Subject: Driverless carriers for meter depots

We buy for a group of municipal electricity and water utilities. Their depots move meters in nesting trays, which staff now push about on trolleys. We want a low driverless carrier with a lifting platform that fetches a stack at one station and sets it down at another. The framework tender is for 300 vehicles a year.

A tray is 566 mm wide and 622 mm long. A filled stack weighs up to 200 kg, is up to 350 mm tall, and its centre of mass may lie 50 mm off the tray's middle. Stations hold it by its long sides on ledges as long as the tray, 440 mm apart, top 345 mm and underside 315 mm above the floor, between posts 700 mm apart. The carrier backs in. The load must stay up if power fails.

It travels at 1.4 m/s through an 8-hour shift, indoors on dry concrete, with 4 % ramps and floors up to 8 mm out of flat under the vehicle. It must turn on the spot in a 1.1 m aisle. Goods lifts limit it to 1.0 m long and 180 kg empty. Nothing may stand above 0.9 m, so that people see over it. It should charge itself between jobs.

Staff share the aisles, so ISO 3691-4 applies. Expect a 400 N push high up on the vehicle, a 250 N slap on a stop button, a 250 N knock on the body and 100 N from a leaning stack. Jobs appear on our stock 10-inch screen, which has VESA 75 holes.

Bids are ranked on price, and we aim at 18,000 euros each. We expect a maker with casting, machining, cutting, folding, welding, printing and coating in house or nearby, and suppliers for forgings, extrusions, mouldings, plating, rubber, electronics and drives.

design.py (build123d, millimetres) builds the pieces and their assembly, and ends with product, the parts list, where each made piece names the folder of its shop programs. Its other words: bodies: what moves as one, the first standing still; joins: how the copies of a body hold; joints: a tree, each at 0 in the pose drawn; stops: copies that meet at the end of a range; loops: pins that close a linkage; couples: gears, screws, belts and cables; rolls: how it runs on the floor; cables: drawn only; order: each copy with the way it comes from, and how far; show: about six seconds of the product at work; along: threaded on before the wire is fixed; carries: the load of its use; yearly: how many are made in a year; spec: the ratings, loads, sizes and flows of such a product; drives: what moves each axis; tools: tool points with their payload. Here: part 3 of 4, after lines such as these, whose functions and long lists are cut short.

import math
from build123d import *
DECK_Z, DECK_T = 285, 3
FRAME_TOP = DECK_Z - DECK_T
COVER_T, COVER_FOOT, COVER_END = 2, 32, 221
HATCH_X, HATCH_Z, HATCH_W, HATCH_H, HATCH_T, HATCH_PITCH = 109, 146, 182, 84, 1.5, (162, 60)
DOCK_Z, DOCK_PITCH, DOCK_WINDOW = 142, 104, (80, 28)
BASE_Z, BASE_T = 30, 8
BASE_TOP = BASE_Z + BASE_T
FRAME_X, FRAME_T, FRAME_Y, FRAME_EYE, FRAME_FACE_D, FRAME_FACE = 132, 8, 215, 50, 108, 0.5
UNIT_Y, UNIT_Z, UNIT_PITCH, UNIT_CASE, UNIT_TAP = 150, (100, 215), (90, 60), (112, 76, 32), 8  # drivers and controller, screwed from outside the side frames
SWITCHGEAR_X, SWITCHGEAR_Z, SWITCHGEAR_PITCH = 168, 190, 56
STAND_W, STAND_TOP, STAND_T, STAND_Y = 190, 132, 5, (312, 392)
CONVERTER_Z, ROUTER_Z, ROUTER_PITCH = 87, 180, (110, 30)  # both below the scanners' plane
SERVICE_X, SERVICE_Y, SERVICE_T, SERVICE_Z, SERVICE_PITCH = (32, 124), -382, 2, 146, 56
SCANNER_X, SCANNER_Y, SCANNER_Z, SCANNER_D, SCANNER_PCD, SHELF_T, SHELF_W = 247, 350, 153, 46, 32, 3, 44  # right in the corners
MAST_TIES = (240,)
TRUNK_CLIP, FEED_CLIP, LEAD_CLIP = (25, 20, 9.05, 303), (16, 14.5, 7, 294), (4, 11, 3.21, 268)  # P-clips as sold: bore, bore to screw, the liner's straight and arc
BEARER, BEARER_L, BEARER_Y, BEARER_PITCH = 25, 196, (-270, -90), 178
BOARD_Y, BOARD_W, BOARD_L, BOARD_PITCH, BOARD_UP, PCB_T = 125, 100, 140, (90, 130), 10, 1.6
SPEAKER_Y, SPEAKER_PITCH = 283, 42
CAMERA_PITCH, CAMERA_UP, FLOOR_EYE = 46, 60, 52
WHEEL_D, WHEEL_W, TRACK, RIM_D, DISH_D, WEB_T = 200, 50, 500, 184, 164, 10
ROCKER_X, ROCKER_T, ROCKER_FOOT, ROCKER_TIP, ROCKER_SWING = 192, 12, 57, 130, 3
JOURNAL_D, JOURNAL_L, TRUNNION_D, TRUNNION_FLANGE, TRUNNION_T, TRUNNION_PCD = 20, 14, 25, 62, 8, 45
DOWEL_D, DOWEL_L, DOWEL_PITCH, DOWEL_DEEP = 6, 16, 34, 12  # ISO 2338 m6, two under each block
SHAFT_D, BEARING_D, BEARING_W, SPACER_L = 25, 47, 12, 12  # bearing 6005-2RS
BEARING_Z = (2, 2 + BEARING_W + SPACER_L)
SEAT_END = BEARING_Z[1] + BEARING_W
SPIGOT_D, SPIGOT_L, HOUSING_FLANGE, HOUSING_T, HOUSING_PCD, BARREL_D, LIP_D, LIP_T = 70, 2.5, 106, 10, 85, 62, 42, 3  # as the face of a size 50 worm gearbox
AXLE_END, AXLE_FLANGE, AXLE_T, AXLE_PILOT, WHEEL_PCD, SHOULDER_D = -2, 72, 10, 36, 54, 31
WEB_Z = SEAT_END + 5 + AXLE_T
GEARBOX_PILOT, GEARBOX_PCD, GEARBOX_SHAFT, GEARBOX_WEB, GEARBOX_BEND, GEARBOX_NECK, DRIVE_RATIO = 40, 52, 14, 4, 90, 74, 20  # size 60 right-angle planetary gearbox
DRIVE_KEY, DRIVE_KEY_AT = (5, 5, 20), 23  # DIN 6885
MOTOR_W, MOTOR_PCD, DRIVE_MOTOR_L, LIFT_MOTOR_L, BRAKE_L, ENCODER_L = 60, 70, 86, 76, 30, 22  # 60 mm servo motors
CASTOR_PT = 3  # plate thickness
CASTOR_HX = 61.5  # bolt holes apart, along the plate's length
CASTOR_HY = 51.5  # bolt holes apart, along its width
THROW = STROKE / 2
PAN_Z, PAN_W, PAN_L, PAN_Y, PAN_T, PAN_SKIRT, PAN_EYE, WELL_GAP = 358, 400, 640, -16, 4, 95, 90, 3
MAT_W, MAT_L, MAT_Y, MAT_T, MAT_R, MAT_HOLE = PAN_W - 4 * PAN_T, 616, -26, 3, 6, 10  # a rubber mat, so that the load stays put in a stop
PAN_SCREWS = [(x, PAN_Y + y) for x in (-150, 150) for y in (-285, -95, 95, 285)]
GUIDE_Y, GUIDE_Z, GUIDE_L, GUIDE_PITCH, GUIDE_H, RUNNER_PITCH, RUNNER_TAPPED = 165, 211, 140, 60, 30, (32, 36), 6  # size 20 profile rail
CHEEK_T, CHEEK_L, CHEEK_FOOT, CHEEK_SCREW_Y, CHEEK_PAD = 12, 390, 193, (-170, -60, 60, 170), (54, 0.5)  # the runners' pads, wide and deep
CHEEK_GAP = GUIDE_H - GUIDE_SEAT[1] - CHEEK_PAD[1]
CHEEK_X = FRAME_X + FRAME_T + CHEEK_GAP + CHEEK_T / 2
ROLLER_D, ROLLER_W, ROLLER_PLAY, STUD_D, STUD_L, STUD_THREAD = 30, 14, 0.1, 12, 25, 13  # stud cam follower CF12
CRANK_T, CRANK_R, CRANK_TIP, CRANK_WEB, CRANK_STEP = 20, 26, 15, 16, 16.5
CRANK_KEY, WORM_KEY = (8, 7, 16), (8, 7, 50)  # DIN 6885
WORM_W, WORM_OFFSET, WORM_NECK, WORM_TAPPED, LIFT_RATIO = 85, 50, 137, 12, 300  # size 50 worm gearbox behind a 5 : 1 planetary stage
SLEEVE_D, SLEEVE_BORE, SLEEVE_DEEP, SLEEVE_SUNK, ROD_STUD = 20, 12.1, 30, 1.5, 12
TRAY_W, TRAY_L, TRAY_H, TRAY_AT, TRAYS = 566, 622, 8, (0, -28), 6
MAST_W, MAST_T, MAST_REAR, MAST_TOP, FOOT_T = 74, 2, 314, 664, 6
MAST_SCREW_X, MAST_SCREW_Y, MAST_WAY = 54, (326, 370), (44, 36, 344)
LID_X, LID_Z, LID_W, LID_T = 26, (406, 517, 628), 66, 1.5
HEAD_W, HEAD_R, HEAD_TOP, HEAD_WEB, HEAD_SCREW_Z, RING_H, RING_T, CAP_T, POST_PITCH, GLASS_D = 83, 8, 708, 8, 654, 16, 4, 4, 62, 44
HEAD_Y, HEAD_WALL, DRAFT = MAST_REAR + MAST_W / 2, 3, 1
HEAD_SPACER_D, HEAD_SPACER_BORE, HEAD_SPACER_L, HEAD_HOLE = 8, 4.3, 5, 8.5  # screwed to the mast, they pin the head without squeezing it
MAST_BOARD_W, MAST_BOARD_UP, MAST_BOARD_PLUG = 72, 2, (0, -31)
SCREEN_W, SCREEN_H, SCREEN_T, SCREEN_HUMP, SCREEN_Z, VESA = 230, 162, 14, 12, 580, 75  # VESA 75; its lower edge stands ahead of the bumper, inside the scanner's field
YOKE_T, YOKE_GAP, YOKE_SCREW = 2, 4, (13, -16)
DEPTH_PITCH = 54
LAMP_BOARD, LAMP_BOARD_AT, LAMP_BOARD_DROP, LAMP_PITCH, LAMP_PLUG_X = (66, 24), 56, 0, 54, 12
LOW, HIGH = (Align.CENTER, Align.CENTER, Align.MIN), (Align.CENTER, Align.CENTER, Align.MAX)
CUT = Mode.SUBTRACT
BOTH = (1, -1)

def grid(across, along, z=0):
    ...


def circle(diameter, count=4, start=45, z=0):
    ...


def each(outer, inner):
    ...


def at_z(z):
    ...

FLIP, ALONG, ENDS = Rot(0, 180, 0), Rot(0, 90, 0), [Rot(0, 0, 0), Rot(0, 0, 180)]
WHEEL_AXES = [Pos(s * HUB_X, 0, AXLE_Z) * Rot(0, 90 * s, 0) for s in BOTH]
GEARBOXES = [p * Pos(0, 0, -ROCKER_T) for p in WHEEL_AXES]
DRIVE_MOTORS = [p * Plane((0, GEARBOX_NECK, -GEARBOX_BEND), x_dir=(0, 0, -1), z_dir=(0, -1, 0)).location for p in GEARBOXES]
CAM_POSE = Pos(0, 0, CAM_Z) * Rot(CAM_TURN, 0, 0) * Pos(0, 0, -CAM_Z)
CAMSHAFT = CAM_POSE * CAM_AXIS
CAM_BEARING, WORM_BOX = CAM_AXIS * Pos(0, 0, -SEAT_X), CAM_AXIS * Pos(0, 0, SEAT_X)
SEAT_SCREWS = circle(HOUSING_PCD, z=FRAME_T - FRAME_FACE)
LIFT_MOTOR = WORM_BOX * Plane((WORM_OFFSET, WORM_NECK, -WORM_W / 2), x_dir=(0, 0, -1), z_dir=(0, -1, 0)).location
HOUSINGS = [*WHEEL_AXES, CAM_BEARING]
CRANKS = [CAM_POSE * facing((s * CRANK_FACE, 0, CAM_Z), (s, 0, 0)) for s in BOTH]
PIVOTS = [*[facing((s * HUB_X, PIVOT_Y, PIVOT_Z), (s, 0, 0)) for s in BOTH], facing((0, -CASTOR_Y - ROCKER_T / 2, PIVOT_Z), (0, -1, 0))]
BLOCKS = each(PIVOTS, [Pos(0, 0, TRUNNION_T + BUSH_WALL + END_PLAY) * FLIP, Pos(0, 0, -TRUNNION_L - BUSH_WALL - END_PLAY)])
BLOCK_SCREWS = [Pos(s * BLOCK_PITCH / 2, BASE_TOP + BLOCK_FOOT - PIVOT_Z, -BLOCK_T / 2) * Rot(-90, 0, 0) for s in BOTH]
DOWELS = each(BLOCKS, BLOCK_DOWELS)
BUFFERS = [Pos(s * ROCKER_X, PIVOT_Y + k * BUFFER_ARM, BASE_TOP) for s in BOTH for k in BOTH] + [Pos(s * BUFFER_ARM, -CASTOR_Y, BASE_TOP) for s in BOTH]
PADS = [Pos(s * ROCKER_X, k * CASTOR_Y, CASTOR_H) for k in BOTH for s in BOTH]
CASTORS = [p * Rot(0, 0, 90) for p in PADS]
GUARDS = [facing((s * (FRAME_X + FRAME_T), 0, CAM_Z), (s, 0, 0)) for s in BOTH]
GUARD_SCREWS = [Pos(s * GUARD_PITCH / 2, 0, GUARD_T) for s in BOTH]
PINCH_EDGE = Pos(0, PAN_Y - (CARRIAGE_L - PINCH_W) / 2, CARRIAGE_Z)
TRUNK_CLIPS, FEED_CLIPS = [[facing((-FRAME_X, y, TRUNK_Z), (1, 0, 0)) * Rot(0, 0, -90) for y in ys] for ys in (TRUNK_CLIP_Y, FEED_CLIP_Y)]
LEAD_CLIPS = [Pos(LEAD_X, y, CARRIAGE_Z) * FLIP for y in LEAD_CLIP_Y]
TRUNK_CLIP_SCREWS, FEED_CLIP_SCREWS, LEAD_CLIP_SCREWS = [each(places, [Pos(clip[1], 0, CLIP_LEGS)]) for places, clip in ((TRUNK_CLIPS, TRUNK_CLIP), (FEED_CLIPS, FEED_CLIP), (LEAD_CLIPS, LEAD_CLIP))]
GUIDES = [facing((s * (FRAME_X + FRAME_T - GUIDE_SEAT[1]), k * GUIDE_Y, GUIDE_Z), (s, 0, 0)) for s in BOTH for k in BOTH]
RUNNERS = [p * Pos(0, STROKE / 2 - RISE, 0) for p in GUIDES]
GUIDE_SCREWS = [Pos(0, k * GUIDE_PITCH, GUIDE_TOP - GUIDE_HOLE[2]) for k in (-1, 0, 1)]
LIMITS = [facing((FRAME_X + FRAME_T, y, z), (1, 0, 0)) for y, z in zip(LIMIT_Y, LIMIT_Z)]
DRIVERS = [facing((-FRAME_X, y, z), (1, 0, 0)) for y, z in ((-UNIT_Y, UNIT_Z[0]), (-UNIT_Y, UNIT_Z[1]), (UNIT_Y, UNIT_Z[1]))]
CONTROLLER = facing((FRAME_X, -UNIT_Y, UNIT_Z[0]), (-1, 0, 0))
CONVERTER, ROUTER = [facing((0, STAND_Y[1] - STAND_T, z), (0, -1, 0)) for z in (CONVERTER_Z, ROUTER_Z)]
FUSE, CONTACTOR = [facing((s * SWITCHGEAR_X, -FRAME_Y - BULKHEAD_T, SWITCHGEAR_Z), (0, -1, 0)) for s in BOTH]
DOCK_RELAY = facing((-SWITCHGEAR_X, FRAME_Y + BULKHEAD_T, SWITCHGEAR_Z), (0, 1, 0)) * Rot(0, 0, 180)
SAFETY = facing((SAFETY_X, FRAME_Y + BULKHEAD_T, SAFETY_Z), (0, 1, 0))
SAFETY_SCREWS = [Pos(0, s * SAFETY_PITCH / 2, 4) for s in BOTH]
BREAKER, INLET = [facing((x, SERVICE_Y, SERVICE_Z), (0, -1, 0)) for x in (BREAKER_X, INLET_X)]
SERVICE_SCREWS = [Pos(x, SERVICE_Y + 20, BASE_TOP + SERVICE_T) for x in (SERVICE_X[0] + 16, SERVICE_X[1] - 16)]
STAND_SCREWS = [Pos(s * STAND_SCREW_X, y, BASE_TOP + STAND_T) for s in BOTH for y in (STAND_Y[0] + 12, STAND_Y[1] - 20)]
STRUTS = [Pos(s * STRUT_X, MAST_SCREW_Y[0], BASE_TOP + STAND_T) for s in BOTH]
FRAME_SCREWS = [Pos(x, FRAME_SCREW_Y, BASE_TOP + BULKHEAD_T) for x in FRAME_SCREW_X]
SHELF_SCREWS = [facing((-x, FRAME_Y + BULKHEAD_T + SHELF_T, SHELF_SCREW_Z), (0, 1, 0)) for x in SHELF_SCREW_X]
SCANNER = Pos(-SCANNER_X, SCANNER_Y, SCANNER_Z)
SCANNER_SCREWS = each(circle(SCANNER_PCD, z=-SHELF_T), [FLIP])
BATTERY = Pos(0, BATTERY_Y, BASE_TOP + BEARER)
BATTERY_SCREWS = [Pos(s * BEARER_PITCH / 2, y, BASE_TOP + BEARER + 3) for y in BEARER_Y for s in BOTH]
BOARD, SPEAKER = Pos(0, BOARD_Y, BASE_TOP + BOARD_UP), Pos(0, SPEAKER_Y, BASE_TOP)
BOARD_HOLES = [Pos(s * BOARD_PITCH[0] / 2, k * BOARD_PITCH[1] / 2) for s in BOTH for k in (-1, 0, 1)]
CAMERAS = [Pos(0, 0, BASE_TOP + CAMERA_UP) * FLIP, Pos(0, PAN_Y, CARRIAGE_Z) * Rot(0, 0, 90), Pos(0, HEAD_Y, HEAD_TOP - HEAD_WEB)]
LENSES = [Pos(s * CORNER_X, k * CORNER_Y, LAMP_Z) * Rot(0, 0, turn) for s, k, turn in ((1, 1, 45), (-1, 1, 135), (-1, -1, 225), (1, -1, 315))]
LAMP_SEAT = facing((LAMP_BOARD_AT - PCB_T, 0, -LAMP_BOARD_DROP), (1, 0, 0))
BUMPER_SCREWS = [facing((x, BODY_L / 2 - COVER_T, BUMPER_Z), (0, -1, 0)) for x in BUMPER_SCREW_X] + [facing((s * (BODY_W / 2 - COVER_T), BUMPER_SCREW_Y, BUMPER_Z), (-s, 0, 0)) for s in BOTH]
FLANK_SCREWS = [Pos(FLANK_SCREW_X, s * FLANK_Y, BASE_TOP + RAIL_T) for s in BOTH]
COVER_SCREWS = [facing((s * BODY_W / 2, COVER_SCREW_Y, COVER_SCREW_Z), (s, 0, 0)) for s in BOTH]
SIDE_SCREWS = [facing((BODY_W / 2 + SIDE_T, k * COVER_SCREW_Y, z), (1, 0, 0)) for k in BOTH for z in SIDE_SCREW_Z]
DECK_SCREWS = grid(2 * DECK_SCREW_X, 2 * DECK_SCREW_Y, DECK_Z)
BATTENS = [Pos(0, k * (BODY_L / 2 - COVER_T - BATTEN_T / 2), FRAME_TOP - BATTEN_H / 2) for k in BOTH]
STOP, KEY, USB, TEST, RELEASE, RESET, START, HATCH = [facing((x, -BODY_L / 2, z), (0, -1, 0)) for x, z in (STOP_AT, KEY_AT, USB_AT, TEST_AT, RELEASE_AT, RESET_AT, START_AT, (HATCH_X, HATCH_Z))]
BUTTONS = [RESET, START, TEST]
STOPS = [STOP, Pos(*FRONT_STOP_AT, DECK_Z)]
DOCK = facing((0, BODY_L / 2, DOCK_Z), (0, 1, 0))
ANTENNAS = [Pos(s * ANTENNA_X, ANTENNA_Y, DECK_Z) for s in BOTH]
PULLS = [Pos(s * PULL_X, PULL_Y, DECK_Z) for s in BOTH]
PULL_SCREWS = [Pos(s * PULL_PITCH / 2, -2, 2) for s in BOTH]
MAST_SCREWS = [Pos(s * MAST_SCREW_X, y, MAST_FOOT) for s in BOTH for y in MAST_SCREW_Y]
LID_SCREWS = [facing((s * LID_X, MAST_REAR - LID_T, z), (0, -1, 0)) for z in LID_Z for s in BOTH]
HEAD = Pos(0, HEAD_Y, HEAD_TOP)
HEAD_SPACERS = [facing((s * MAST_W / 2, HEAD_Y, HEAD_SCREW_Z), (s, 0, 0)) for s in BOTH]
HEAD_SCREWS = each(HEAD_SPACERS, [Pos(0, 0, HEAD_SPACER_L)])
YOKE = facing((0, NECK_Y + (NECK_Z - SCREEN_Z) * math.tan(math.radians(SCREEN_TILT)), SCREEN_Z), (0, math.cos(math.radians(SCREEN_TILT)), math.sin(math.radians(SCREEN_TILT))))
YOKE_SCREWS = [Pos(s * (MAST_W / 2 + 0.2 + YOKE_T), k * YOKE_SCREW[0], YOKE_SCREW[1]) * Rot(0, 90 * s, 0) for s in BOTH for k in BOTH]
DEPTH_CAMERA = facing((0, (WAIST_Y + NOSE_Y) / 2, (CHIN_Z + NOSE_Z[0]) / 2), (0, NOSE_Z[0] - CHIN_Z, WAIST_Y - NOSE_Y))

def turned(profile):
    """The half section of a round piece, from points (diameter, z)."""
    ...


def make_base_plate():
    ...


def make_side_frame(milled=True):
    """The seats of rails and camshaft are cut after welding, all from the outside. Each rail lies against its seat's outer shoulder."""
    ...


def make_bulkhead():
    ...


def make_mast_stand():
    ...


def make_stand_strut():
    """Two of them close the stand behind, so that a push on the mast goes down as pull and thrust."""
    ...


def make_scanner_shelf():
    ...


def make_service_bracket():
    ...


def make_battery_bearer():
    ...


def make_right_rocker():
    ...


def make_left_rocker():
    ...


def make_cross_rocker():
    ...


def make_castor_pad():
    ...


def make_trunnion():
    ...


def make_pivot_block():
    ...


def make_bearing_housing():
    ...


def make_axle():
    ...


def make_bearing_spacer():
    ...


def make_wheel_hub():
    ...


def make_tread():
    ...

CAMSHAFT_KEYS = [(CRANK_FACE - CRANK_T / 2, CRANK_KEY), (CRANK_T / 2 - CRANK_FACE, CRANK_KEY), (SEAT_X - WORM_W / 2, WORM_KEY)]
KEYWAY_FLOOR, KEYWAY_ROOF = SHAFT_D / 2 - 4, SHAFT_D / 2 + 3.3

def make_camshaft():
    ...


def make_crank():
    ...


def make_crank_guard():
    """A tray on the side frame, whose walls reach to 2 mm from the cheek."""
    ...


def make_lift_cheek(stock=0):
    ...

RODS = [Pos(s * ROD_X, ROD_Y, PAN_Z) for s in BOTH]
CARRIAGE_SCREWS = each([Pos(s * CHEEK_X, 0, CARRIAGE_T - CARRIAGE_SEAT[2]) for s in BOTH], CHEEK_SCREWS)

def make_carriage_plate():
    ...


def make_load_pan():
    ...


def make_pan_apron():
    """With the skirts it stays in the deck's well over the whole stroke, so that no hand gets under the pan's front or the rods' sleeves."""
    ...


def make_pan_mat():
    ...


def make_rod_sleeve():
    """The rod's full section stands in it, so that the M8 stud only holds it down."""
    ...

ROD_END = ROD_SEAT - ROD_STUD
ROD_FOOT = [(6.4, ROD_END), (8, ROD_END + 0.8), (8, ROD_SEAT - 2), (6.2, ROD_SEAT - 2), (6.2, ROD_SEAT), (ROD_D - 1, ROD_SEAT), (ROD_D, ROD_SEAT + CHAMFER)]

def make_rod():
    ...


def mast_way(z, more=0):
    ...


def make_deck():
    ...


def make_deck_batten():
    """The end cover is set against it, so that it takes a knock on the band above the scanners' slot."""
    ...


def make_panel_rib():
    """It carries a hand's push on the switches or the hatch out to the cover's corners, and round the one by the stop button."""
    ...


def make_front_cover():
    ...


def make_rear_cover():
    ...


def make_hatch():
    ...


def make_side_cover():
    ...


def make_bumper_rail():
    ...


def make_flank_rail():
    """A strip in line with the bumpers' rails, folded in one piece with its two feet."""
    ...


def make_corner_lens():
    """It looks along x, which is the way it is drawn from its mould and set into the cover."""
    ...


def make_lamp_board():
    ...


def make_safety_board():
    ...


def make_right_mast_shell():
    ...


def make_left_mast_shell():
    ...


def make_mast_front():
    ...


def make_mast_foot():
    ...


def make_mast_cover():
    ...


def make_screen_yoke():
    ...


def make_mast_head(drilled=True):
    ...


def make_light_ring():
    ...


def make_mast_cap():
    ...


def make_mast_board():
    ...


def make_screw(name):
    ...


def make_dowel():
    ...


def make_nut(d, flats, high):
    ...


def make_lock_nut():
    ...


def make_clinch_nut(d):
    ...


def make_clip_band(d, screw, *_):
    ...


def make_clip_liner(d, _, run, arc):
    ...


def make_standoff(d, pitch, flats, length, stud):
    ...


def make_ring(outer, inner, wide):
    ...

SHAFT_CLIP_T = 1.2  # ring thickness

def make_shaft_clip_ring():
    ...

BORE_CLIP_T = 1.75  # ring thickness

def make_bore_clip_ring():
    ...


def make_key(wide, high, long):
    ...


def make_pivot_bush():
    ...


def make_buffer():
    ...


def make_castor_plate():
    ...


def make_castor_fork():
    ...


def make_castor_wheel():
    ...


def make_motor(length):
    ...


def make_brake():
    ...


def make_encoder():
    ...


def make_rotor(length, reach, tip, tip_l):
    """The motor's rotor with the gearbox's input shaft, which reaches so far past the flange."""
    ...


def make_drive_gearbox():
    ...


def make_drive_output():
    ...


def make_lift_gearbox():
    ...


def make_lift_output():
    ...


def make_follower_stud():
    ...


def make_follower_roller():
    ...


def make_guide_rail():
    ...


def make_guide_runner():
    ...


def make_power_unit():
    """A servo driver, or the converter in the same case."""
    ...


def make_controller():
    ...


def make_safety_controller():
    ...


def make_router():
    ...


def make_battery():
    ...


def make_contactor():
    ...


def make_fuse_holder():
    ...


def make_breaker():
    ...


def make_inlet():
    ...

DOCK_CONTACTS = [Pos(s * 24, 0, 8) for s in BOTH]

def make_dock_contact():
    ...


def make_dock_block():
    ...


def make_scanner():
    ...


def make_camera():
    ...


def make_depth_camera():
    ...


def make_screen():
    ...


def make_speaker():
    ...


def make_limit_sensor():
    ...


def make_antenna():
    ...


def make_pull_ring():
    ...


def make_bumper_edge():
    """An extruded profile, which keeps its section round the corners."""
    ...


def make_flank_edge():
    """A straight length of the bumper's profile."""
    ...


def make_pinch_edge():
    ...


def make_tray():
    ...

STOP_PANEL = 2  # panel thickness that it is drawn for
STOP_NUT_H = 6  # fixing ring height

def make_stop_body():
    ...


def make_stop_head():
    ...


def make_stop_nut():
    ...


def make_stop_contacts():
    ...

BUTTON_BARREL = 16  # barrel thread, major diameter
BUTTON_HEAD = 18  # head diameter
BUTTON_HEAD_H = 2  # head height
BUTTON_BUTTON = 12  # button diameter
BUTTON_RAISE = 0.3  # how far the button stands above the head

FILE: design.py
BUTTON_TRAVEL = 2.5  # button travel
BUTTON_THREAD_L = 15  # threaded length behind the panel's front
BUTTON_DEPTH = 26  # depth behind the panel's front, without the tabs
BUTTON_TABS = [[-4.0, 0], [0, 0], [4.0, 0], [0, -4.0], [0, 4.0]]  # tabs' places, x and y
BUTTON_TAB_L = 7  # tab length
BUTTON_NUT = 18  # nut across flats
BUTTON_PANEL = 2  # panel thickness for which the nut is drawn
BUTTON_RING = [14.4]  # diameter of the light ring, on lit sizes


def make_button_body():
    with BuildPart() as body:
        with Locations((0, 0, BUTTON_HEAD_H / 2)):
            Cylinder(BUTTON_HEAD / 2, BUTTON_HEAD_H)
        chamfer(body.edges().sort_by(Axis.Z)[-1], 0.8)
        with Locations((0, 0, -BUTTON_THREAD_L / 2)):
            Cylinder(BUTTON_BARREL / 2, BUTTON_THREAD_L)
        with Locations((0, 0, -BUTTON_DEPTH / 2)):
            Cylinder(BUTTON_BARREL / 2 - 1, BUTTON_DEPTH)  # plastic switch block
        with Locations(*[(x, y, -BUTTON_DEPTH - BUTTON_TAB_L / 2) for x, y in BUTTON_TABS]):
            Box(0.5, 2.2 if BUTTON_BARREL < 14 else 2.8, BUTTON_TAB_L)
        with Locations(*[Location((x, y, -BUTTON_DEPTH - BUTTON_TAB_L + 2), (0, 90, 0)) for x, y in BUTTON_TABS]):
            Cylinder(0.6, 1, mode=Mode.SUBTRACT)
        for ring in BUTTON_RING:  # light ring round the button
            with Locations((0, 0, BUTTON_HEAD_H)):
                Cylinder(ring / 2, 0.5, mode=Mode.SUBTRACT)
        with Locations((0, 0, BUTTON_HEAD_H - 2.6 - BUTTON_TRAVEL)):
            Cylinder(BUTTON_BUTTON / 2 + 0.1, 9, align=(Align.CENTER, Align.CENTER, Align.MIN), mode=Mode.SUBTRACT)
    return body.part


def make_button_cap():
    with BuildPart() as button:
        with Locations((0, 0, BUTTON_HEAD_H - 2.5)):
            Cylinder(BUTTON_BUTTON / 2, 2.5 + BUTTON_RAISE, align=(Align.CENTER, Align.CENTER, Align.MIN))
        fillet(button.edges().sort_by(Axis.Z)[-1], 0.25)
    return button.part


def make_button_nut():
    with BuildPart() as nut:
        with BuildSketch(Plane.XY.offset(-BUTTON_PANEL)):
            RegularPolygon(BUTTON_NUT / 2, 6, major_radius=False)
            Circle(BUTTON_BARREL / 2 + 0.04, mode=Mode.SUBTRACT)
        extrude(amount=-3)
    return nut.part


def make_switch_body():
    with BuildPart() as body:
        revolve(turned([(0, -13), (22, -13), (22, 0), (30, 0), (30, 9, 0.8), (19.2, 9), (19.2, 3), (0, 3)]))
    return body.part


def make_switch_contacts():
    with BuildPart() as contacts:
        with Locations((0, 0, -13)):
            Box(20, 30, 32, align=HIGH)
    return contacts.part


def make_switch_lock():
    with BuildPart() as lock:
        revolve(turned([(0, 3.1), (19, 3.1), (19, 12, 1), (0, 12)]))
        with BuildSketch(Plane.YZ):  # the key
            with Locations((0, 21)):
                RectangleRounded(20, 20, 5)
        extrude(amount=1.2, both=True)
    return lock.part


def make_release_button():
    with BuildPart() as button:
        revolve(turned([(0, 3.1), (19, 3.1), (19, 9.5), (26, 9.5), (26, 13, 1), (0, 13)]))
        with BuildSketch(at_z(13)):  # the grip
            SlotOverall(26, 8, rotation=90)
        extrude(amount=12)
        fillet(button.edges().group_by(Axis.Z)[-1], 2)
    return button.part


def make_usb_socket():
    with BuildPart() as socket:
        revolve(turned([(0, -33), (16, -33), (16, 0), (20, 0), (20, 3, 1), (0, 3)]))
        with Locations((0, 0, 3)):
            Box(12.5, 5.1, 18, mode=CUT)
    return socket.part


def make_window():
    with BuildPart() as window:
        Cylinder(GLASS_D / 2, 2, align=LOW)
    return window.part


def make_head_spacer():
    with BuildPart() as spacer:
        Cylinder(HEAD_SPACER_D / 2, HEAD_SPACER_L, align=LOW)
        chamfer(spacer.edges().filter_by(GeomType.CIRCLE), 0.2)
        Hole(HEAD_SPACER_BORE / 2)
    return spacer.part


def make_mast_grommet():
    with BuildPart() as grommet:
        extrude(mast_way(FRAME_TOP - STAND_T - 2), STAND_T + 4)
        for z in (FRAME_TOP - STAND_T - 2, FRAME_TOP):
            extrude(mast_way(z, 1.5), 2)
        extrude(mast_way(DECK_Z, -2.5), -20, mode=CUT)
    return grommet.part


def make_cable_tie(wide, long):
    """A tie, drawn tight round a bundle of these sizes."""
    with BuildPart() as tie:
        with BuildSketch():
            RectangleRounded(wide + 2.4, long + 2.4, 3.4)
            with Locations((0, long / 2 + 2.5)):
                Rectangle(5, 4)
            RectangleRounded(wide, long, 2.2, mode=CUT)
        extrude(amount=1.8, both=True)
    return tie.part


# Screws by their job: standard, places. Those of frame, running gear and lift, the followers' nuts and the rods are set with medium threadlocker.
SCREWS = {
    "Frame screw": ("ISO4762 M8x12", each(ENDS, FRAME_SCREWS)),
    "Block screw": ("ISO4762 M8x30", each(BLOCKS, BLOCK_SCREWS)),
    "Trunnion screw": ("ISO10642 M6x20", each(PIVOTS, circle(TRUNNION_PCD, z=TRUNNION_T))),
    "Castor bolt": ("ISO4017 M8x12", each(PADS, each(grid(CASTOR_HX, CASTOR_HY, -CASTOR_PT), [FLIP]))),
    "Gearbox screw": ("ISO4762 M5x12", each(GEARBOXES, circle(GEARBOX_PCD, z=GEARBOX_WEB))),
    "Housing screw": ("ISO4762 M8x20", each(WHEEL_AXES, circle(HOUSING_PCD, z=HOUSING_T))),
    "Wheel screw": ("ISO4762 M8x20", each(WHEEL_AXES, circle(WHEEL_PCD, 6, 30, WEB_Z + WEB_T))),
    "Worm box screw": ("ISO7380 M8x18", each([WORM_BOX], SEAT_SCREWS)),
    "Cam bearing screw": ("ISO7380 M8x30", each([CAM_BEARING * FLIP], SEAT_SCREWS)),
    "Set screw": ("ISO4026 M6x10", each(CRANKS, [Pos(0, -KEYWAY_FLOOR - CRANK_KEY[1] - 10, -CRANK_T / 2) * Rot(90, 0, 0)])),
    "Rail screw": ("ISO4762 M5x14", each(GUIDES, GUIDE_SCREWS)),
    "Runner screw": ("ISO4762 M5x16", each(RUNNERS, grid(*RUNNER_PITCH, GUIDE_H + CHEEK_T - CHEEK_PAD[1]))),
    "Guard screw": ("ISO7380 M4x8", each(GUARDS, GUARD_SCREWS)),
    "Trunk clip screw": ("ISO4762 M5x8", TRUNK_CLIP_SCREWS),
    "Feed clip screw": ("ISO4762 M5x8", FEED_CLIP_SCREWS),
    "Lead clip screw": ("ISO4762 M5x8", LEAD_CLIP_SCREWS),
    "Carriage screw": ("ISO7380 M6x12", CARRIAGE_SCREWS),
    "Pan screw": ("ISO10642 M4x12", [Pos(*p, PAN_Z) for p in PAN_SCREWS]),
    "Unit screw": ("ISO4762 M4x14", each([*DRIVERS, CONTROLLER], each(grid(*UNIT_PITCH, -FRAME_T), [FLIP]))),
    "Converter screw": ("ISO4762 M4x10", each([CONVERTER], each(grid(*UNIT_PITCH, -STAND_T), [FLIP]))),
    "Router screw": ("ISO4762 M4x8", each([ROUTER], grid(*ROUTER_PITCH, 2))),
    "Switchgear screw": ("ISO4762 M4x8", each([FUSE, CONTACTOR, DOCK_RELAY], [Pos(0, s * SWITCHGEAR_PITCH / 2, 4) for s in BOTH]) + each([SAFETY], SAFETY_SCREWS)),
    "Stand screw": ("ISO4762 M6x12", STAND_SCREWS),
    "Bracket screw": ("ISO4762 M5x10", SERVICE_SCREWS),
    "Service screw": ("ISO7380 M3x6", each([BREAKER, INLET], [Pos(0, s * SERVICE_PITCH / 2, 2) for s in BOTH])),
    "Shelf screw": ("ISO4762 M4x8", each(ENDS, SHELF_SCREWS)),
    "Scanner screw": ("ISO4762 M3x8", each(ENDS, each([SCANNER], SCANNER_SCREWS))),
    "Battery screw": ("ISO4762 M6x35", BATTERY_SCREWS),

    "Board screw": ("ISO7380 M3x6", each([BOARD * Pos(0, 0, PCB_T)], BOARD_HOLES)),
    "Speaker screw": ("ISO4762 M3x8", each([SPEAKER], grid(SPEAKER_PITCH, SPEAKER_PITCH, 2))),
    "Camera screw": ("ISO4762 M4x10", each(CAMERAS[:2], each(grid(CAMERA_PITCH, CAMERA_PITCH, -4), [FLIP]))),
    "Head camera screw": ("TAPPING 3.9x13", each(CAMERAS[2:], each(grid(CAMERA_PITCH, CAMERA_PITCH, -4), [FLIP]))),
    "Cap screw": ("TAPPING 2.9x16", each([HEAD], each(grid(POST_PITCH, POST_PITCH, -HEAD_WALL), [FLIP]))),
    "Lamp screw": ("TAPPING 2.9x9.5", each(LENSES, [LAMP_SEAT * Pos(s * LAMP_PITCH / 2, 0) * FLIP for s in BOTH])),
    "Bumper screw": ("ISO7380 M4x6", each(ENDS, BUMPER_SCREWS)),
    "Flank screw": ("ISO4762 M6x12", each(ENDS, FLANK_SCREWS)),
    "Cover screw": ("ISO7380 M4x6", each(ENDS, COVER_SCREWS)),
    "Deck screw": ("ISO7380 M4x8", DECK_SCREWS),
    "Side screw": ("ISO7380 M4x8", each(ENDS, SIDE_SCREWS)),
    "Hatch screw": ("ISO7380 M4x6", each([HATCH], grid(*HATCH_PITCH, HATCH_T))),
    "Dock screw": ("ISO7380 M4x16", [DOCK * Pos(s * DOCK_PITCH / 2, 0, 10) for s in BOTH]),
    "Pull screw": ("ISO7380 M4x8", each(PULLS, PULL_SCREWS)),
    "Mast screw": ("ISO4762 M6x20", MAST_SCREWS),
    "Mast cover screw": ("ISO7380 M4x6", LID_SCREWS),
    "Head screw": ("ISO7380 M4x10", HEAD_SCREWS),
    "Yoke screw": ("ISO7380 M4x8", each([YOKE], YOKE_SCREWS)),
    "Screen screw": ("ISO7380 M4x8", each([YOKE], each(grid(VESA, VESA, YOKE_GAP), [FLIP]))),
    "Depth camera screw": ("ISO7380 M3x8", [DEPTH_CAMERA * Pos(s * DEPTH_PITCH / 2, 0, 3) for s in BOTH]),
}


def nut_seats(name, grip):
    return each(SCREWS[name][1], [Pos(0, 0, -grip) * FLIP])


# Self-clinching nuts, where the sheet is thinner than its screw: size, places, sheet
NUTS = {
    "Mast nut": (6, nut_seats("Mast screw", FOOT_T + DECK_T + STAND_T), "Mast stand-1"),
    "Service nut": (3, nut_seats("Service screw", 2 + SERVICE_T), "Service bracket-1"),
    "Hatch nut": (4, nut_seats("Hatch screw", HATCH_T + COVER_T), "Rear cover-1"),
    "Dock nut": (4, nut_seats("Dock screw", 10 + COVER_T), "Front cover-1"),
    "Pull nut": (4, nut_seats("Pull screw", 2 + DECK_T), "Deck-1"),
    "Depth camera nut": (3, nut_seats("Depth camera screw", 3 + MAST_T), "Mast front-1"),
}
SHELL_NUTS = nut_seats("Mast cover screw", LID_T + MAST_T) + nut_seats("Yoke screw", YOKE_T + 0.2 + MAST_T) + nut_seats("Head screw", HEAD_SPACER_L + MAST_T)
NUTS |= {f"{side} shell nut": (4, [p for p in SHELL_NUTS if s * p.position.X > 0], f"{side} mast shell-1") for side, s in zip(("Right", "Left"), BOTH)}


def nuts(name):
    return placed(make_clinch_nut(NUTS[name][0]), NUTS[name][1])


def placed(piece, places):
    return [place * piece for place in places]


def screws(name):
    standard, places = SCREWS[name]
    return placed(make_screw(standard), places)


if __name__ == "__main__":
    bearings = each(HOUSINGS, [Pos(0, 0, z) for z in BEARING_Z])
    behind, power_unit, brake, encoder = Pos(0, 0, -COVER_T) * FLIP, make_power_unit(), make_brake(), make_encoder()
    camera, button_cap, dock_contact, contactor = make_camera(), make_button_cap(), make_dock_contact(), make_contactor()
    switch_body, switch_nut, switch_contacts = make_switch_body(), make_ring(29, 22, 6), make_switch_contacts()
    assembly = Compound(children=[
        make_base_plate(),  # Base plate-1
        *placed(make_side_frame(), ENDS),  # Side frame
        *placed(make_bulkhead(), ENDS),  # Bulkhead
        make_mast_stand(),  # Mast stand-1
        *placed(make_stand_strut(), STRUTS),  # Stand strut
        make_service_bracket(),  # Service bracket-1
        *placed(make_scanner_shelf(), ENDS),  # Scanner shelf
        *placed(make_battery_bearer(), [Pos(0, y, BASE_TOP + BEARER / 2) for y in BEARER_Y]),  # Battery bearer
        make_right_rocker(),  # Right rocker-1
        make_left_rocker(),  # Left rocker-1
        make_cross_rocker(),  # Cross rocker-1
        *placed(make_castor_pad(), PADS),  # Castor pad
        *placed(make_trunnion(), PIVOTS),  # Trunnion
        *placed(make_pivot_block(), BLOCKS),  # Pivot block
        *placed(make_pivot_bush(), BLOCKS),  # Pivot bush
        *placed(make_dowel(), each(DOWELS, [Pos(0, 0, -BASE_T)])),  # Block dowel
        *placed(make_buffer(), BUFFERS),  # Rocker buffer
        *placed(make_castor_plate(), PADS),  # Castor plate
        *placed(make_castor_fork(), CASTORS),  # Castor fork
        *placed(make_castor_wheel(), CASTORS),  # Castor wheel
        *placed(make_drive_gearbox(), GEARBOXES),  # Drive gearbox
        *placed(make_drive_output(), GEARBOXES),  # Drive output
        *placed(make_motor(DRIVE_MOTOR_L), DRIVE_MOTORS),  # Drive motor
        *placed(make_rotor(DRIVE_MOTOR_L, GEARBOX_NECK - 7, 24, 10), DRIVE_MOTORS),  # Drive rotor
        *placed(brake, each(DRIVE_MOTORS, [Pos(0, 0, -DRIVE_MOTOR_L)])),  # Drive brake
        *placed(encoder, each(DRIVE_MOTORS, [Pos(0, 0, -DRIVE_MOTOR_L - BRAKE_L)])),  # Drive encoder
        *placed(make_key(*DRIVE_KEY), each(GEARBOXES, [Pos(GEARBOX_SHAFT / 2 - 3, 0, DRIVE_KEY_AT) * ALONG])),  # Drive key
        *placed(make_bearing_housing(), HOUSINGS),  # Bearing housing
        *placed(make_ring(BEARING_D, 32.9, BEARING_W), bearings),  # Bearing outer ring
        *placed(make_ring(32, SHAFT_D, BEARING_W), bearings),  # Bearing inner ring
        *placed(make_bearing_spacer(), each(HOUSINGS, [Pos(0, 0, BEARING_Z[0] + BEARING_W)])),  # Bearing spacer
        *placed(make_bore_clip_ring(), each(HOUSINGS, [Pos(0, 0, BEARING_Z[0] - BORE_CLIP_T)])),  # Bore circlip
        *placed(make_shaft_clip_ring(), each(HOUSINGS, [Pos(0, 0, BEARING_Z[0] - SHAFT_CLIP_T)]) + [CAM_BEARING * Pos(0, 0, SEAT_END)]),  # Shaft circlip
        *placed(make_axle(), WHEEL_AXES),  # Axle
        *placed(make_wheel_hub(), WHEEL_AXES),  # Wheel hub
        *placed(make_tread(), WHEEL_AXES),  # Tread
        WORM_BOX * make_lift_gearbox(),  # Lift gearbox-1
        CAM_POSE * WORM_BOX * make_lift_output(),  # Lift output-1
        LIFT_MOTOR * make_motor(LIFT_MOTOR_L),  # Lift motor-1
        LIFT_MOTOR * make_rotor(LIFT_MOTOR_L, WORM_NECK + 30, 24, 60),  # Lift rotor-1
        LIFT_MOTOR * Pos(0, 0, -LIFT_MOTOR_L) * brake,  # Lift brake-1
        LIFT_MOTOR * Pos(0, 0, -LIFT_MOTOR_L - BRAKE_L) * encoder,  # Lift encoder-1
        CAMSHAFT * make_camshaft(),  # Camshaft-1
        *placed(make_key(*CRANK_KEY), [CAMSHAFT * Pos(KEYWAY_FLOOR, 0, z) * ALONG for z, _ in CAMSHAFT_KEYS[:2]]),  # Crank key
        CAMSHAFT * Pos(KEYWAY_FLOOR, 0, CAMSHAFT_KEYS[2][0]) * ALONG * make_key(*WORM_KEY),  # Worm key-1
        *placed(make_crank(), CRANKS),  # Crank
        *placed(make_follower_stud(), each(CRANKS, [Pos(0, THROW)])),  # Follower stud
        *placed(make_follower_roller(), each(CRANKS, [Pos(0, THROW)])),  # Follower roller
        *placed(make_nut(STUD_D, 18, 6), each(CRANKS, [Pos(0, THROW, -CRANK_WEB) * FLIP])),  # Follower nut
        *placed(make_crank_guard(), GUARDS),  # Crank guard
        *placed(make_lock_nut(), each([CAM_BEARING], circle(HOUSING_PCD, z=HOUSING_T))),  # Cam bearing nut
        *placed(make_guide_rail(), GUIDES),  # Guide rail
        *placed(make_guide_runner(), RUNNERS),  # Guide runner
        *placed(make_lift_cheek(), each(ENDS, [Pos(CHEEK_X, 0, 0)])),  # Lift cheek
        make_carriage_plate(),  # Carriage plate-1
        make_load_pan(),  # Load pan-1
        make_pan_apron(),  # Pan apron-1
        make_pan_mat(),  # Pan mat-1
        *placed(make_rod_sleeve(), each(RODS, [Pos(0, 0, -PAN_T - SLEEVE_SUNK)])),  # Rod sleeve
        *placed(make_rod(), RODS),  # Rod
        PINCH_EDGE * make_pinch_edge(),  # Pinch edge-1
        *placed(make_tray(), [Pos(*TRAY_AT, PAN_Z + MAT_T + k * TRAY_H) for k in range(TRAYS)]),  # Tray
        *placed(make_limit_sensor(), LIMITS),  # Limit sensor
        *placed(make_nut(12, 18, 6), LIMITS),  # Sensor nut
        BATTERY * make_battery(),  # Battery-1
        FUSE * make_fuse_holder(),  # Main fuse-1
        CONTACTOR * contactor,  # Contactor-1
        DOCK_RELAY * contactor,  # Dock relay-1
        SAFETY * make_safety_controller(),  # Safety controller-1
        BREAKER * make_breaker(),  # Main switch-1
        INLET * make_inlet(),  # Charging inlet-1
        DOCK * make_dock_block(),  # Dock block-1
        DOCK * DOCK_CONTACTS[0] * dock_contact,  # Dock plus contact-1
        DOCK * DOCK_CONTACTS[1] * dock_contact,  # Dock minus contact-1
        *placed(power_unit, DRIVERS),  # Servo driver
        CONVERTER * power_unit,  # Converter-1
        CONTROLLER * make_controller(),  # Controller-1
        ROUTER * make_router(),  # Router-1
        BOARD * make_safety_board(),  # Safety board-1
        *placed(make_standoff(3, 0.5, 5.5, BOARD_UP, 6), each([BOARD * Pos(0, 0, -BOARD_UP)], BOARD_HOLES)),  # Board standoff
        *placed(make_standoff(4, 0.7, 7, CAMERA_UP, 8), grid(CAMERA_PITCH, CAMERA_PITCH, BASE_TOP)),  # Camera standoff
        CAMERAS[0] * camera,  # Floor camera-1
        CAMERAS[1] * camera,  # Shelf camera-1
        CAMERAS[2] * camera,  # Ceiling camera-1
        *placed(make_scanner(), each(ENDS, [SCANNER])),  # Laser scanner
        SPEAKER * make_speaker(),  # Speaker-1
        make_mast_grommet(),  # Mast grommet-1
        *placed(make_cable_tie(28, 18.6), [Pos(0, MAST_WAY[2] - 2.8, z) for z in MAST_TIES]),  # Mast tie
        *placed(make_clip_band(*TRUNK_CLIP), TRUNK_CLIPS),  # Trunk clip band
        *placed(make_clip_liner(*TRUNK_CLIP), TRUNK_CLIPS),  # Trunk clip liner
        *placed(make_clip_band(*FEED_CLIP), FEED_CLIPS),  # Feed clip band
        *placed(make_clip_liner(*FEED_CLIP), FEED_CLIPS),  # Feed clip liner
        *placed(make_clip_band(*LEAD_CLIP), LEAD_CLIPS),  # Lead clip band
        *placed(make_clip_liner(*LEAD_CLIP), LEAD_CLIPS),  # Lead clip liner
        make_deck(),  # Deck-1
        *placed(make_deck_batten(), BATTENS),  # Deck batten
        make_front_cover(),  # Front cover-1
        make_rear_cover(),  # Rear cover-1
        make_panel_rib(),  # Panel rib-1
        *placed(make_side_cover(), ENDS),  # Side cover
        HATCH * make_hatch(),  # Hatch-1
        *placed(make_bumper_rail(), ENDS),  # Bumper rail
        *placed(make_bumper_edge(), ENDS),  # Bumper edge
        *placed(make_flank_rail(), ENDS),  # Flank rail
        *placed(make_flank_edge(), ENDS),  # Flank edge
        *placed(make_corner_lens(), LENSES),  # Corner lens
        *placed(make_lamp_board(), each(LENSES, [LAMP_SEAT])),  # Lamp board
        *placed(make_antenna(), ANTENNAS),  # Antenna
        *placed(make_nut(8, 13, 4), each(ANTENNAS, [Pos(0, 0, -DECK_T) * FLIP])),  # Antenna nut
        *placed(make_pull_ring(), PULLS),  # Pull ring
        *placed(make_stop_body(), STOPS),  # Stop body
        *placed(make_stop_head(), STOPS),  # Stop head
        *placed(make_stop_nut(), [p * Pos(0, 0, STOP_PANEL - thick) for p, thick in zip(STOPS, (COVER_T, DECK_T))]),  # Stop nut
        *placed(make_stop_contacts(), STOPS),  # Stop contacts
        KEY * switch_body,  # Key switch body-1
        KEY * make_switch_lock(),  # Key switch lock-1
        KEY * behind * switch_nut,  # Key switch nut-1
        KEY * switch_contacts,  # Key switch contacts-1
        RELEASE * switch_body,  # Release body-1
        RELEASE * make_release_button(),  # Release button-1
        RELEASE * behind * switch_nut,  # Release nut-1
        RELEASE * switch_contacts,  # Release contacts-1
        *placed(make_button_body(), BUTTONS),  # Button body
        *placed(make_button_nut(), BUTTONS),  # Button nut
        RESET * button_cap,  # Reset button-1
        START * button_cap,  # Start button-1
        TEST * button_cap,  # Test button-1
        USB * make_usb_socket(),  # USB socket-1
        USB * behind * make_nut(16, 18, 3),  # USB nut-1
        make_mast_foot(),  # Mast foot-1
        make_right_mast_shell(),  # Right mast shell-1
        make_left_mast_shell(),  # Left mast shell-1
        make_mast_front(),  # Mast front-1
        make_mast_cover(),  # Mast cover-1
        HEAD * make_mast_head(),  # Mast head-1
        *placed(make_head_spacer(), HEAD_SPACERS),  # Head spacer
        HEAD * Pos(0, 0, MAST_BOARD_UP) * make_mast_board(),  # Mast board-1
        HEAD * make_light_ring(),  # Light ring-1
        HEAD * Pos(0, 0, RING_H) * make_mast_cap(),  # Mast cap-1
        HEAD * Pos(0, 0, RING_H + CAP_T - 2) * make_window(),  # Camera window-1
        YOKE * make_screen_yoke(),  # Screen yoke-1
        YOKE * Pos(0, 0, YOKE_GAP + YOKE_T) * make_screen(),  # Screen-1
        DEPTH_CAMERA * make_depth_camera(),  # Depth camera-1
        *nuts("Mast nut"),  # Mast nut
        *nuts("Service nut"),  # Service nut
        *nuts("Hatch nut"),  # Hatch nut
        *nuts("Dock nut"),  # Dock nut
        *nuts("Pull nut"),  # Pull nut
        *nuts("Depth camera nut"),  # Depth camera nut
        *nuts("Right shell nut"),  # Right shell nut
        *nuts("Left shell nut"),  # Left shell nut
        *screws("Frame screw"),  # Frame screw
        *screws("Block screw"),  # Block screw
        *screws("Trunnion screw"),  # Trunnion screw
        *screws("Castor bolt"),  # Castor bolt
        *screws("Gearbox screw"),  # Gearbox screw
        *screws("Housing screw"),  # Housing screw
        *screws("Wheel screw"),  # Wheel screw
        *screws("Worm box screw"),  # Worm box screw
        *screws("Cam bearing screw"),  # Cam bearing screw
        *screws("Set screw"),  # Set screw
        *screws("Rail screw"),  # Rail screw
        *screws("Runner screw"),  # Runner screw
        *screws("Guard screw"),  # Guard screw
        *screws("Trunk clip screw"),  # Trunk clip screw
        *screws("Feed clip screw"),  # Feed clip screw
        *screws("Lead clip screw"),  # Lead clip screw
        *screws("Carriage screw"),  # Carriage screw
        *screws("Pan screw"),  # Pan screw
        *screws("Unit screw"),  # Unit screw
        *screws("Converter screw"),  # Converter screw
        *screws("Router screw"),  # Router screw
        *screws("Switchgear screw"),  # Switchgear screw
        *screws("Stand screw"),  # Stand screw
        *screws("Bracket screw"),  # Bracket screw
        *screws("Service screw"),  # Service screw
        *screws("Shelf screw"),  # Shelf screw
        *screws("Scanner screw"),  # Scanner screw
        *screws("Battery screw"),  # Battery screw
        *screws("Board screw"),  # Board screw
        *screws("Speaker screw"),  # Speaker screw
        *screws("Camera screw"),  # Camera screw
        *screws("Head camera screw"),  # Head camera screw
        *screws("Cap screw"),  # Cap screw
        *screws("Lamp screw"),  # Lamp screw
        *screws("Bumper screw"),  # Bumper screw
        *screws("Flank screw"),  # Flank screw
        *screws("Cover screw"),  # Cover screw
        *screws("Deck screw"),  # Deck screw
        *screws("Side screw"),  # Side screw
        *screws("Hatch screw"),  # Hatch screw
        *screws("Dock screw"),  # Dock screw
        *screws("Pull screw"),  # Pull screw
        *screws("Mast screw"),  # Mast screw
        *screws("Mast cover screw"),  # Mast cover screw
        *screws("Head screw"),  # Head screw
        *screws("Yoke screw"),  # Yoke screw
        *screws("Screen screw"),  # Screen screw
        *screws("Depth camera screw"),  # Depth camera screw
    ])


def n(name, *numbers):
    """Copies by their numbers."""
    return [f"{name}-{k}" for k in numbers]


def part(name, k, size):
    """The k-th run of so many copies, counted from 0."""
    return n(name, *range(k * size + 1, (k + 1) * size + 1))


def every(name):
    return part(name, 0, len(SCREWS[name][1]))


def spot(place, x=0, y=0, z=0):
    return list((place * Pos(x, y, z)).position)


def axis(place):
    return [round(v, 6) for v in Plane(place).z_dir]


def made(name, material, finish):
    return {name: {"folder": name.lower().replace(" ", "_"), "material": material, "finish": finish}}


def bought(name, sold_as, material, finish, grams, threads=(), **more):
    return {name: {"bought": sold_as, "material": material, "finish": finish, "grams": grams, **({"threads": list(threads)} if threads else {}), **more}}


def tapped(d, pitch, places, deep):
    return [{"male": False, "d": d, "pitch": pitch, "from": spot(p), "to": spot(p, z=-deep)} for p in places]


def stud(d, pitch, top, end):
    return [{"male": True, "d": d, "pitch": pitch, "from": [0, 0, top], "to": [0, 0, end]}]


STEEL, SHEET, C45, ALUMINIUM = "mild steel S235", "steel DC01", "steel C45", "aluminium 6061-T6"
BLACK, GREY, ZINC = "#15161a paint", "dark grey paint", "zinc steel"
DRIVE = "servo gearmotor 48 V 400 W 3000 rpm, 24 V brake 1.5 N m, encoder, right-angle planetary gearbox 20:1"
LIFT = "servo gearmotor 48 V 200 W 3000 rpm, 24 V brake, encoder, planetary and worm gearbox 300:1"
CASTOR = "AGV swivel castor, top plate 77 x 67, 75 x 32 polyurethane, 130 kg"
GUIDE = "profile rail and carriage 20, standard, 140 long, 17.8 kN"
FOLLOWER, CONTACTS = "stud cam follower CF12, 30 x 14, M12 x 1.5, 7.9 kN", "charging contact block 60 V 30 A"
STOP_BUTTON, KEY_SWITCH = "emergency stop button 22 mm, 40 mm head, twist release, 2 NC", "metal key selector for a 22 mm hole, on and off, 24 V 3 A"
SELECTOR = "panel selector switch 22 mm, 2 positions, maintained, 1 NO, 24 V 3 A"
BUTTON, SOCKET = "panel push button 16 mm, momentary, flush, 3 A, lit 24 V", "USB 2.0 panel socket M16"
CLIP = "P-clip {} mm, band 12 wide, rubber-lined steel, M5"
LONG_CLIP = "long-legged cushion clamp 25 mm, band 12 wide, rubber-lined steel, M5"  # its screw clears the loop
CAPS = ["Reset button", "Start button", "Test button"]
UNIT_THREADS = tapped(4, 0.7, each(grid(*UNIT_PITCH), [FLIP]), UNIT_TAP)

pieces = {name: entry for item in [
    *[made(name, STEEL, GREY) for name in ("Base plate", "Side frame", "Bulkhead", "Mast stand", "Stand strut", "Right rocker", "Left rocker", "Cross rocker", "Castor pad")],
    *[made(name, STEEL, BLACK) for name in ("Carriage plate", "Rod sleeve", "Load pan", "Pan apron", "Deck", "Deck batten", "Panel rib", "Mast foot")],
    *[made(name, SHEET, BLACK) for name in ("Front cover", "Rear cover", "Hatch", "Right mast shell", "Left mast shell", "Mast front", "Mast cover", "Screen yoke", "Scanner shelf", "Service bracket", "Crank guard")],
    made("Side cover", SHEET, "#34387f paint"),
    *[made(name, C45, "blackened steel") for name in ("Trunnion", "Axle", "Bearing spacer", "Camshaft", "Crank", "Lift cheek")],
    *[made(name, ALUMINIUM, "aluminium") for name in ("Pivot block", "Bearing housing", "Wheel hub", "Battery bearer")],
    made("Bumper rail", STEEL, ZINC), made("Flank rail", STEEL, ZINC),
    made("Rod", "stainless steel 304", "stainless steel"),
    made("Tread", "TPU", "#2b2b2b plastic"),
    made("Pan mat", "rubber NBR", "black rubber"),
    made("Mast head", "ABS", "#15161a plastic"), made("Mast cap", "PA12", "#15161a plastic"),
    made("Corner lens", "PC", "#2a22ff plastic"), made("Light ring", "resin", "#2a22ff plastic"),
    *[made(name, "FR4", "green") for name in ("Safety board", "Lamp board", "Mast board")],
    *[{name: {"bought": standard}} for name, (standard, _) in SCREWS.items()],
    *[{name: {"bought": f"CLINCH M{size}"}} for name, (size, _, _) in NUTS.items()],
    {"Cam bearing nut": {"bought": "ISO7040 M8"}, "Follower nut": {"bought": "ISO4035 M12x1.5"}, "Sensor nut": {"bought": "ISO4035 M12x1"}, "Antenna nut": {"bought": "ISO4035 M8"}},
    {"Block dowel": {"bought": f"ISO2338 {DOWEL_D}x{DOWEL_L}"}},
    {"Bearing outer ring": {"bought": "BEARING 6005"}, "Bearing inner ring": {"bought": "BEARING 6005"}},
    bought("Bore circlip", "bore circlip DIN 472 47 x 1.75, groove 49.5 x 1.85", "spring steel", "blackened spring steel", 6.5, flexible=True),
    bought("Shaft circlip", "shaft circlip DIN 471 25 x 1.2, groove 23.9 x 1.3", "spring steel", "blackened spring steel", 1.8, flexible=True),
    *[bought(name, "parallel key DIN6885 A {} x {} x {}, steel C45".format(*size), C45, "bright steel", grams) for name, size, grams in (("Drive key", DRIVE_KEY, 4), ("Crank key", CRANK_KEY, 6), ("Worm key", WORM_KEY, 21))],
    bought("Pivot bush", "flanged composite bush 20 x 23 x 11.5, flange 30", "mild steel strip with sintered bronze and PTFE lining", "tin-plated steel", 12),
    bought("Rocker buffer", "rubber buffer 20 x 15, one stud M6", "rubber", "black rubber", 12, stud(6, 1, 0, -BASE_T)),
    bought("Castor plate", CASTOR, ZINC, ZINC, 175), bought("Castor fork", CASTOR, ZINC, ZINC, 240), bought("Castor wheel", CASTOR, "polyurethane", "grey", 150),
    bought("Drive gearbox", DRIVE, "aluminium", "aluminium", 1450, tapped(5, 0.8, circle(GEARBOX_PCD), 10)), bought("Drive output", DRIVE, "steel", "bright steel", 450),
    bought("Drive motor", DRIVE, "steel", "black paint", 900), bought("Drive rotor", DRIVE, "steel", "bright steel", 450),
    bought("Drive brake", DRIVE, "steel", "dark grey paint", 380), bought("Drive encoder", DRIVE, "pa6", "red plastic", 70),
    bought("Lift gearbox", LIFT, "aluminium", "#8a97a8 paint", 3300, tapped(8, 1.25, circle(HOUSING_PCD), WORM_TAPPED)), bought("Lift output", LIFT, "steel", "bright steel", 1100),
    bought("Lift motor", LIFT, "steel", "black paint", 650), bought("Lift rotor", LIFT, "steel", "bright steel", 550),
    bought("Lift brake", LIFT, "steel", "dark grey paint", 380), bought("Lift encoder", LIFT, "pa6", "red plastic", 70),
    bought("Follower stud", FOLLOWER, "bearing steel", "ground steel", 45, stud(STUD_D, 1.5, STUD_THREAD - STUD_L, -STUD_L)), bought("Follower roller", FOLLOWER, "bearing steel", "ground steel", 50),
    bought("Guide rail", GUIDE, "bearing steel", "ground steel", 310),
    bought("Guide runner", GUIDE, "bearing steel", "ground steel", 300, tapped(5, 0.8, grid(*RUNNER_PITCH, GUIDE_H), RUNNER_TAPPED)),
    bought("Limit sensor", "inductive proximity sensor M12 x 1, 4 mm, 24 V", "nickel brass", "nickel", 30, stud(12, 1, CHEEK_GAP - 2, CHEEK_GAP - 52)),
    bought("Tray", "nesting tray with two windows, antistatic", "PS", "#3a3b40 plastic", 480, prop=True),
    bought("Battery", "LiFePO4 battery pack 48 V 24 Ah with protection board, thermistor and switched charging port fused 30 A, stainless case with folding handle", "stainless steel 304", "stainless steel", 13000),
    bought("Main fuse", "fuse holder with fuse 58 V 40 A, slow", "pa6", "black plastic", 70),
    bought("Contactor", "DC contactor 48 V 100 A, two poles and a mirror contact, coil 24 V 6 W with varistor, with pre-charge resistor", "pa6", "grey plastic", 260),
    bought("Dock relay", "DC contactor 60 V 50 A, two poles, coil 24 V 6 W", "pa6", "grey plastic", 240),
    bought("Safety controller", "configurable safety controller 24 V 5 W, PL e, 20 safe inputs, two test outputs, 8 safe outputs 2 A", "pa6", "yellow plastic", 260),
    bought("Main switch", "circuit breaker switch, two poles, 80 V 50 A", "pa6", "black plastic", 130),
    bought("Charging inlet", "charging socket 60 V 30 A, keyed", "pa6", "grey plastic", 60),
    bought("Dock block", CONTACTS, "pa6", "black plastic", 90), *[bought(f"Dock {pole} contact", CONTACTS, "copper", "copper", 25) for pole in ("plus", "minus")],
    bought("Servo driver", "servo driver 48 V 15 A, 35 A peak, CAN, logic supply 24 V, two-channel STO, quick stop, safe speed and direction signals, brake output with release input, brake chopper", "aluminium", "black paint", 380, UNIT_THREADS),
    bought("Converter", "DC-DC converter 48 V to 24 V 240 W, fused input, remote on and off", "aluminium", "aluminium", 450, UNIT_THREADS),
    bought("Controller", "navigation controller 24 V 25 W with inertial unit, CAN, Ethernet and USB", "aluminium", "#28508c paint", 520, UNIT_THREADS),
    bought("Router", "Wi-Fi router 24 V 5 W, fed through its Ethernet cable", "aluminium", "grey paint", 150),
    bought("Antenna", "stub antenna 2.4 and 5 GHz, stud M8", "pa6", "black plastic", 12, stud(8, 1.25, 0, -11)),
    bought("Board standoff", "male-female hexagon standoff M3 x 10 + 6, 5.5 across flats, brass", "brass", "brass", 2.3, stud(3, 0.5, -0.75, -6) + tapped(3, 0.5, [Pos(0, 0, BOARD_UP)], 6)),
    bought("Camera standoff", "male-female hexagon standoff M4 x 60 + 8, 7 across flats, brass", "brass", "brass", 22, stud(4, 0.7, -1.05, -8) + tapped(4, 0.7, [Pos(0, 0, CAMERA_UP)], 8)),
    *[bought(name, "camera module with lens and ring light, USB 5 V 2 W", "aluminium", "black paint", 90) for name in ("Floor camera", "Shelf camera", "Ceiling camera")],
    bought("Depth camera", "depth camera, USB 5 V 3 W", "aluminium", "dark grey paint", 50),
    bought("Laser scanner", "miniature safety laser scanner 270 degrees, type 3, PL d, 24 V 4 W, two OSSD outputs, four field sets, Ethernet", "PC", "black plastic", 200, tapped(3, 0.5, each(circle(SCANNER_PCD), [FLIP]), 7)),
    bought("Speaker", "voice speaker with a sealed front, 52 mm, 8 ohm 5 W", "steel", ZINC, 90),
    bought("Screen", "touch screen 10 inch, 24 V 8 W, VESA 75", "ABS", "#1b1c20 plastic", 750, tapped(4, 0.7, each(grid(VESA, VESA), [FLIP]), 8)),
    bought("Mast grommet", "oblong open grommet for a 44 x 36 hole in 5 mm plate", "rubber EPDM", "black rubber", 6),
    bought("Mast tie", "nylon cable tie 3.6 wide", "pa6", "white plastic", 0.6, flexible=True),
    bought("Trunk clip band", LONG_CLIP, ZINC, ZINC, 9.3), bought("Trunk clip liner", LONG_CLIP, "rubber", "black rubber", 2.6, flexible=True),
    bought("Feed clip band", CLIP.format(FEED_CLIP[0]), ZINC, ZINC, 6.8), bought("Feed clip liner", CLIP.format(FEED_CLIP[0]), "rubber", "black rubber", 1.7, flexible=True),
    bought("Lead clip band", CLIP.format(LEAD_CLIP[0]), ZINC, ZINC, 3.9), bought("Lead clip liner", CLIP.format(LEAD_CLIP[0]), "rubber", "black rubber", 0.5, flexible=True),
    bought("Head spacer", "aluminium round spacer M4 x 5, plain, outside 8", "aluminium", "plain aluminium", 0.48),
    bought("Camera window", "glass disc 44 x 2", "glass", "clear", 8),
    bought("Bumper edge", "safety edge 36 x 24, four-wire, two break contacts 24 V, self-adhesive, series plug at one end", "rubber EPDM", "black rubber", 600),
    bought("Flank edge", "safety edge 36 x 24, 436 long, four-wire, two break contacts 24 V, self-adhesive, series plug at one end", "rubber EPDM", "black rubber", 300),
    bought("Pinch edge", "safety edge 15 x 16, four-wire, two break contacts 24 V, self-adhesive", "rubber EPDM", "black rubber", 68),
    bought("Pull ring", "folding pull ring 48, two holes", "stainless steel 304", "stainless steel", 30),
    bought("Stop body", STOP_BUTTON, "pa6", "black plastic", 14, stud(22, 1.5, -0.5, -13)), bought("Stop head", STOP_BUTTON, "pa6", "red plastic", 14),
    bought("Stop nut", STOP_BUTTON, "pa6", "grey plastic", 4, tapped(22, 1.5, [Pos(0, 0, -STOP_PANEL)], STOP_NUT_H)), bought("Stop contacts", STOP_BUTTON, "pa6", "grey plastic", 28),
    bought("Key switch body", KEY_SWITCH, "zinc alloy", "chrome", 30, stud(22, 1.5, -0.5, -13)), bought("Key switch lock", KEY_SWITCH, "zinc alloy", "chrome", 24),
    bought("Key switch nut", KEY_SWITCH, "pa6", "grey plastic", 3, tapped(22, 1.5, [FLIP], 6)), bought("Key switch contacts", KEY_SWITCH, "pa6", "grey plastic", 20),
    bought("Release body", SELECTOR, "pa6", "black plastic", 10, stud(22, 1.5, -0.5, -13)), bought("Release button", SELECTOR, "pa6", "black plastic", 6),
    bought("Release nut", SELECTOR, "pa6", "grey plastic", 3, tapped(22, 1.5, [FLIP], 6)), bought("Release contacts", SELECTOR, "pa6", "grey plastic", 20),
    bought("Button body", BUTTON, "aluminium", "black paint", 13.7, stud(16, 1, 0, -BUTTON_THREAD_L)),
    bought("Button nut", BUTTON, "nickel brass", "nickel", 2.4, tapped(16, 1, [Pos(0, 0, -BUTTON_PANEL)], 3)),
    *[bought(name, BUTTON, "PC", finish, 1) for name, finish in zip(CAPS, ("#1f6fe0 plastic", "#19e070 plastic", "grey plastic"))],
    bought("USB socket", SOCKET, "nickel brass", "nickel", 20, stud(16, 1, -0.5, -20)), bought("USB nut", SOCKET, "nickel brass", "nickel", 2.4, tapped(16, 1, [FLIP], 3)),
] for name, entry in item.items()}
pieces["Rod"]["threads"] = stud(8, 1.25, ROD_FOOT[2][1], ROD_END)
pieces["Rod sleeve"]["threads"] = tapped(8, 1.25, [Pos(0, 0, -SLEEVE_DEEP)], ROD_STUD)

SIDES, CORNERS = ("right", "left"), ("front right", "front left", "rear right", "rear left")
ROCKERS = {"right rocker": "Right rocker-1", "left rocker": "Left rocker-1", "cross rocker": "Cross rocker-1"}
CASTOR_ON = ("right rocker", "left rocker", "cross rocker", "cross rocker")
X, Y, Z = [1, 0, 0], [0, 1, 0], [0, 0, 1]


def back(way):
    return [-v for v in way]


bodies = {"frame": ["Base plate-1"], **{name: [copy, f"Trunnion-{k + 1}", *part("Trunnion screw", k, 4)] for k, (name, copy) in enumerate(ROCKERS.items())}}
joints = [{"name": name, "type": "hinge", "on": "frame", "moves": name, "at": spot(p), "axis": axis(p), "range": [-ROCKER_SWING, ROCKER_SWING], "holds_by": "load"} for name, p in zip(ROCKERS, PIVOTS)]
stops = [{"joint": name, "at": swing, "between": [copy, f"Rocker buffer-{2 * k + b}"]} for k, (name, copy) in enumerate(ROCKERS.items())
         for b, swing in zip((1, 2), (ROCKER_SWING, -ROCKER_SWING) if k == 1 else (-ROCKER_SWING, ROCKER_SWING))]
couples, drives = [], []
for k, side in enumerate(SIDES):
    i = k + 1
    bodies[f"{side} rocker"] += [f"{name}-{i}" for name in ("Drive gearbox", "Drive motor", "Drive brake", "Drive encoder", "Bearing housing", "Bore circlip")] + part("Gearbox screw", k, 4) + part("Housing screw", k, 4) + part("Bearing outer ring", k, 2)
    bodies[f"{side} wheel"] = [f"{name}-{i}" for name in ("Axle", "Wheel hub", "Tread", "Drive output", "Drive key", "Bearing spacer", "Shaft circlip")] + part("Wheel screw", k, 6) + part("Bearing inner ring", k, 2)
    bodies[f"{side} rotor"], bodies[f"{side} roller"] = n("Drive rotor", i), n("Follower roller", i)
    joints += [{"name": f"{side} wheel", "type": "hinge", "on": f"{side} rocker", "moves": f"{side} wheel", "at": spot(WHEEL_AXES[k]), "axis": back(X)},
               {"name": f"{side} rotor", "type": "hinge", "on": f"{side} rocker", "moves": f"{side} rotor", "at": spot(DRIVE_MOTORS[k]), "axis": Y}]
    couples.append({"follows": f"{side} rotor", "drive": f"{side} wheel", "ratio": DRIVE_RATIO * BOTH[k], "between": [f"Drive rotor-{i}", f"Drive output-{i}"], "unit": True})
    drives.append({"joint": f"{side} wheel", "by": [f"Drive motor-{i}", f"Drive rotor-{i}"], "rated": 23, "peak": 46, "speed": 900, "brake": True})
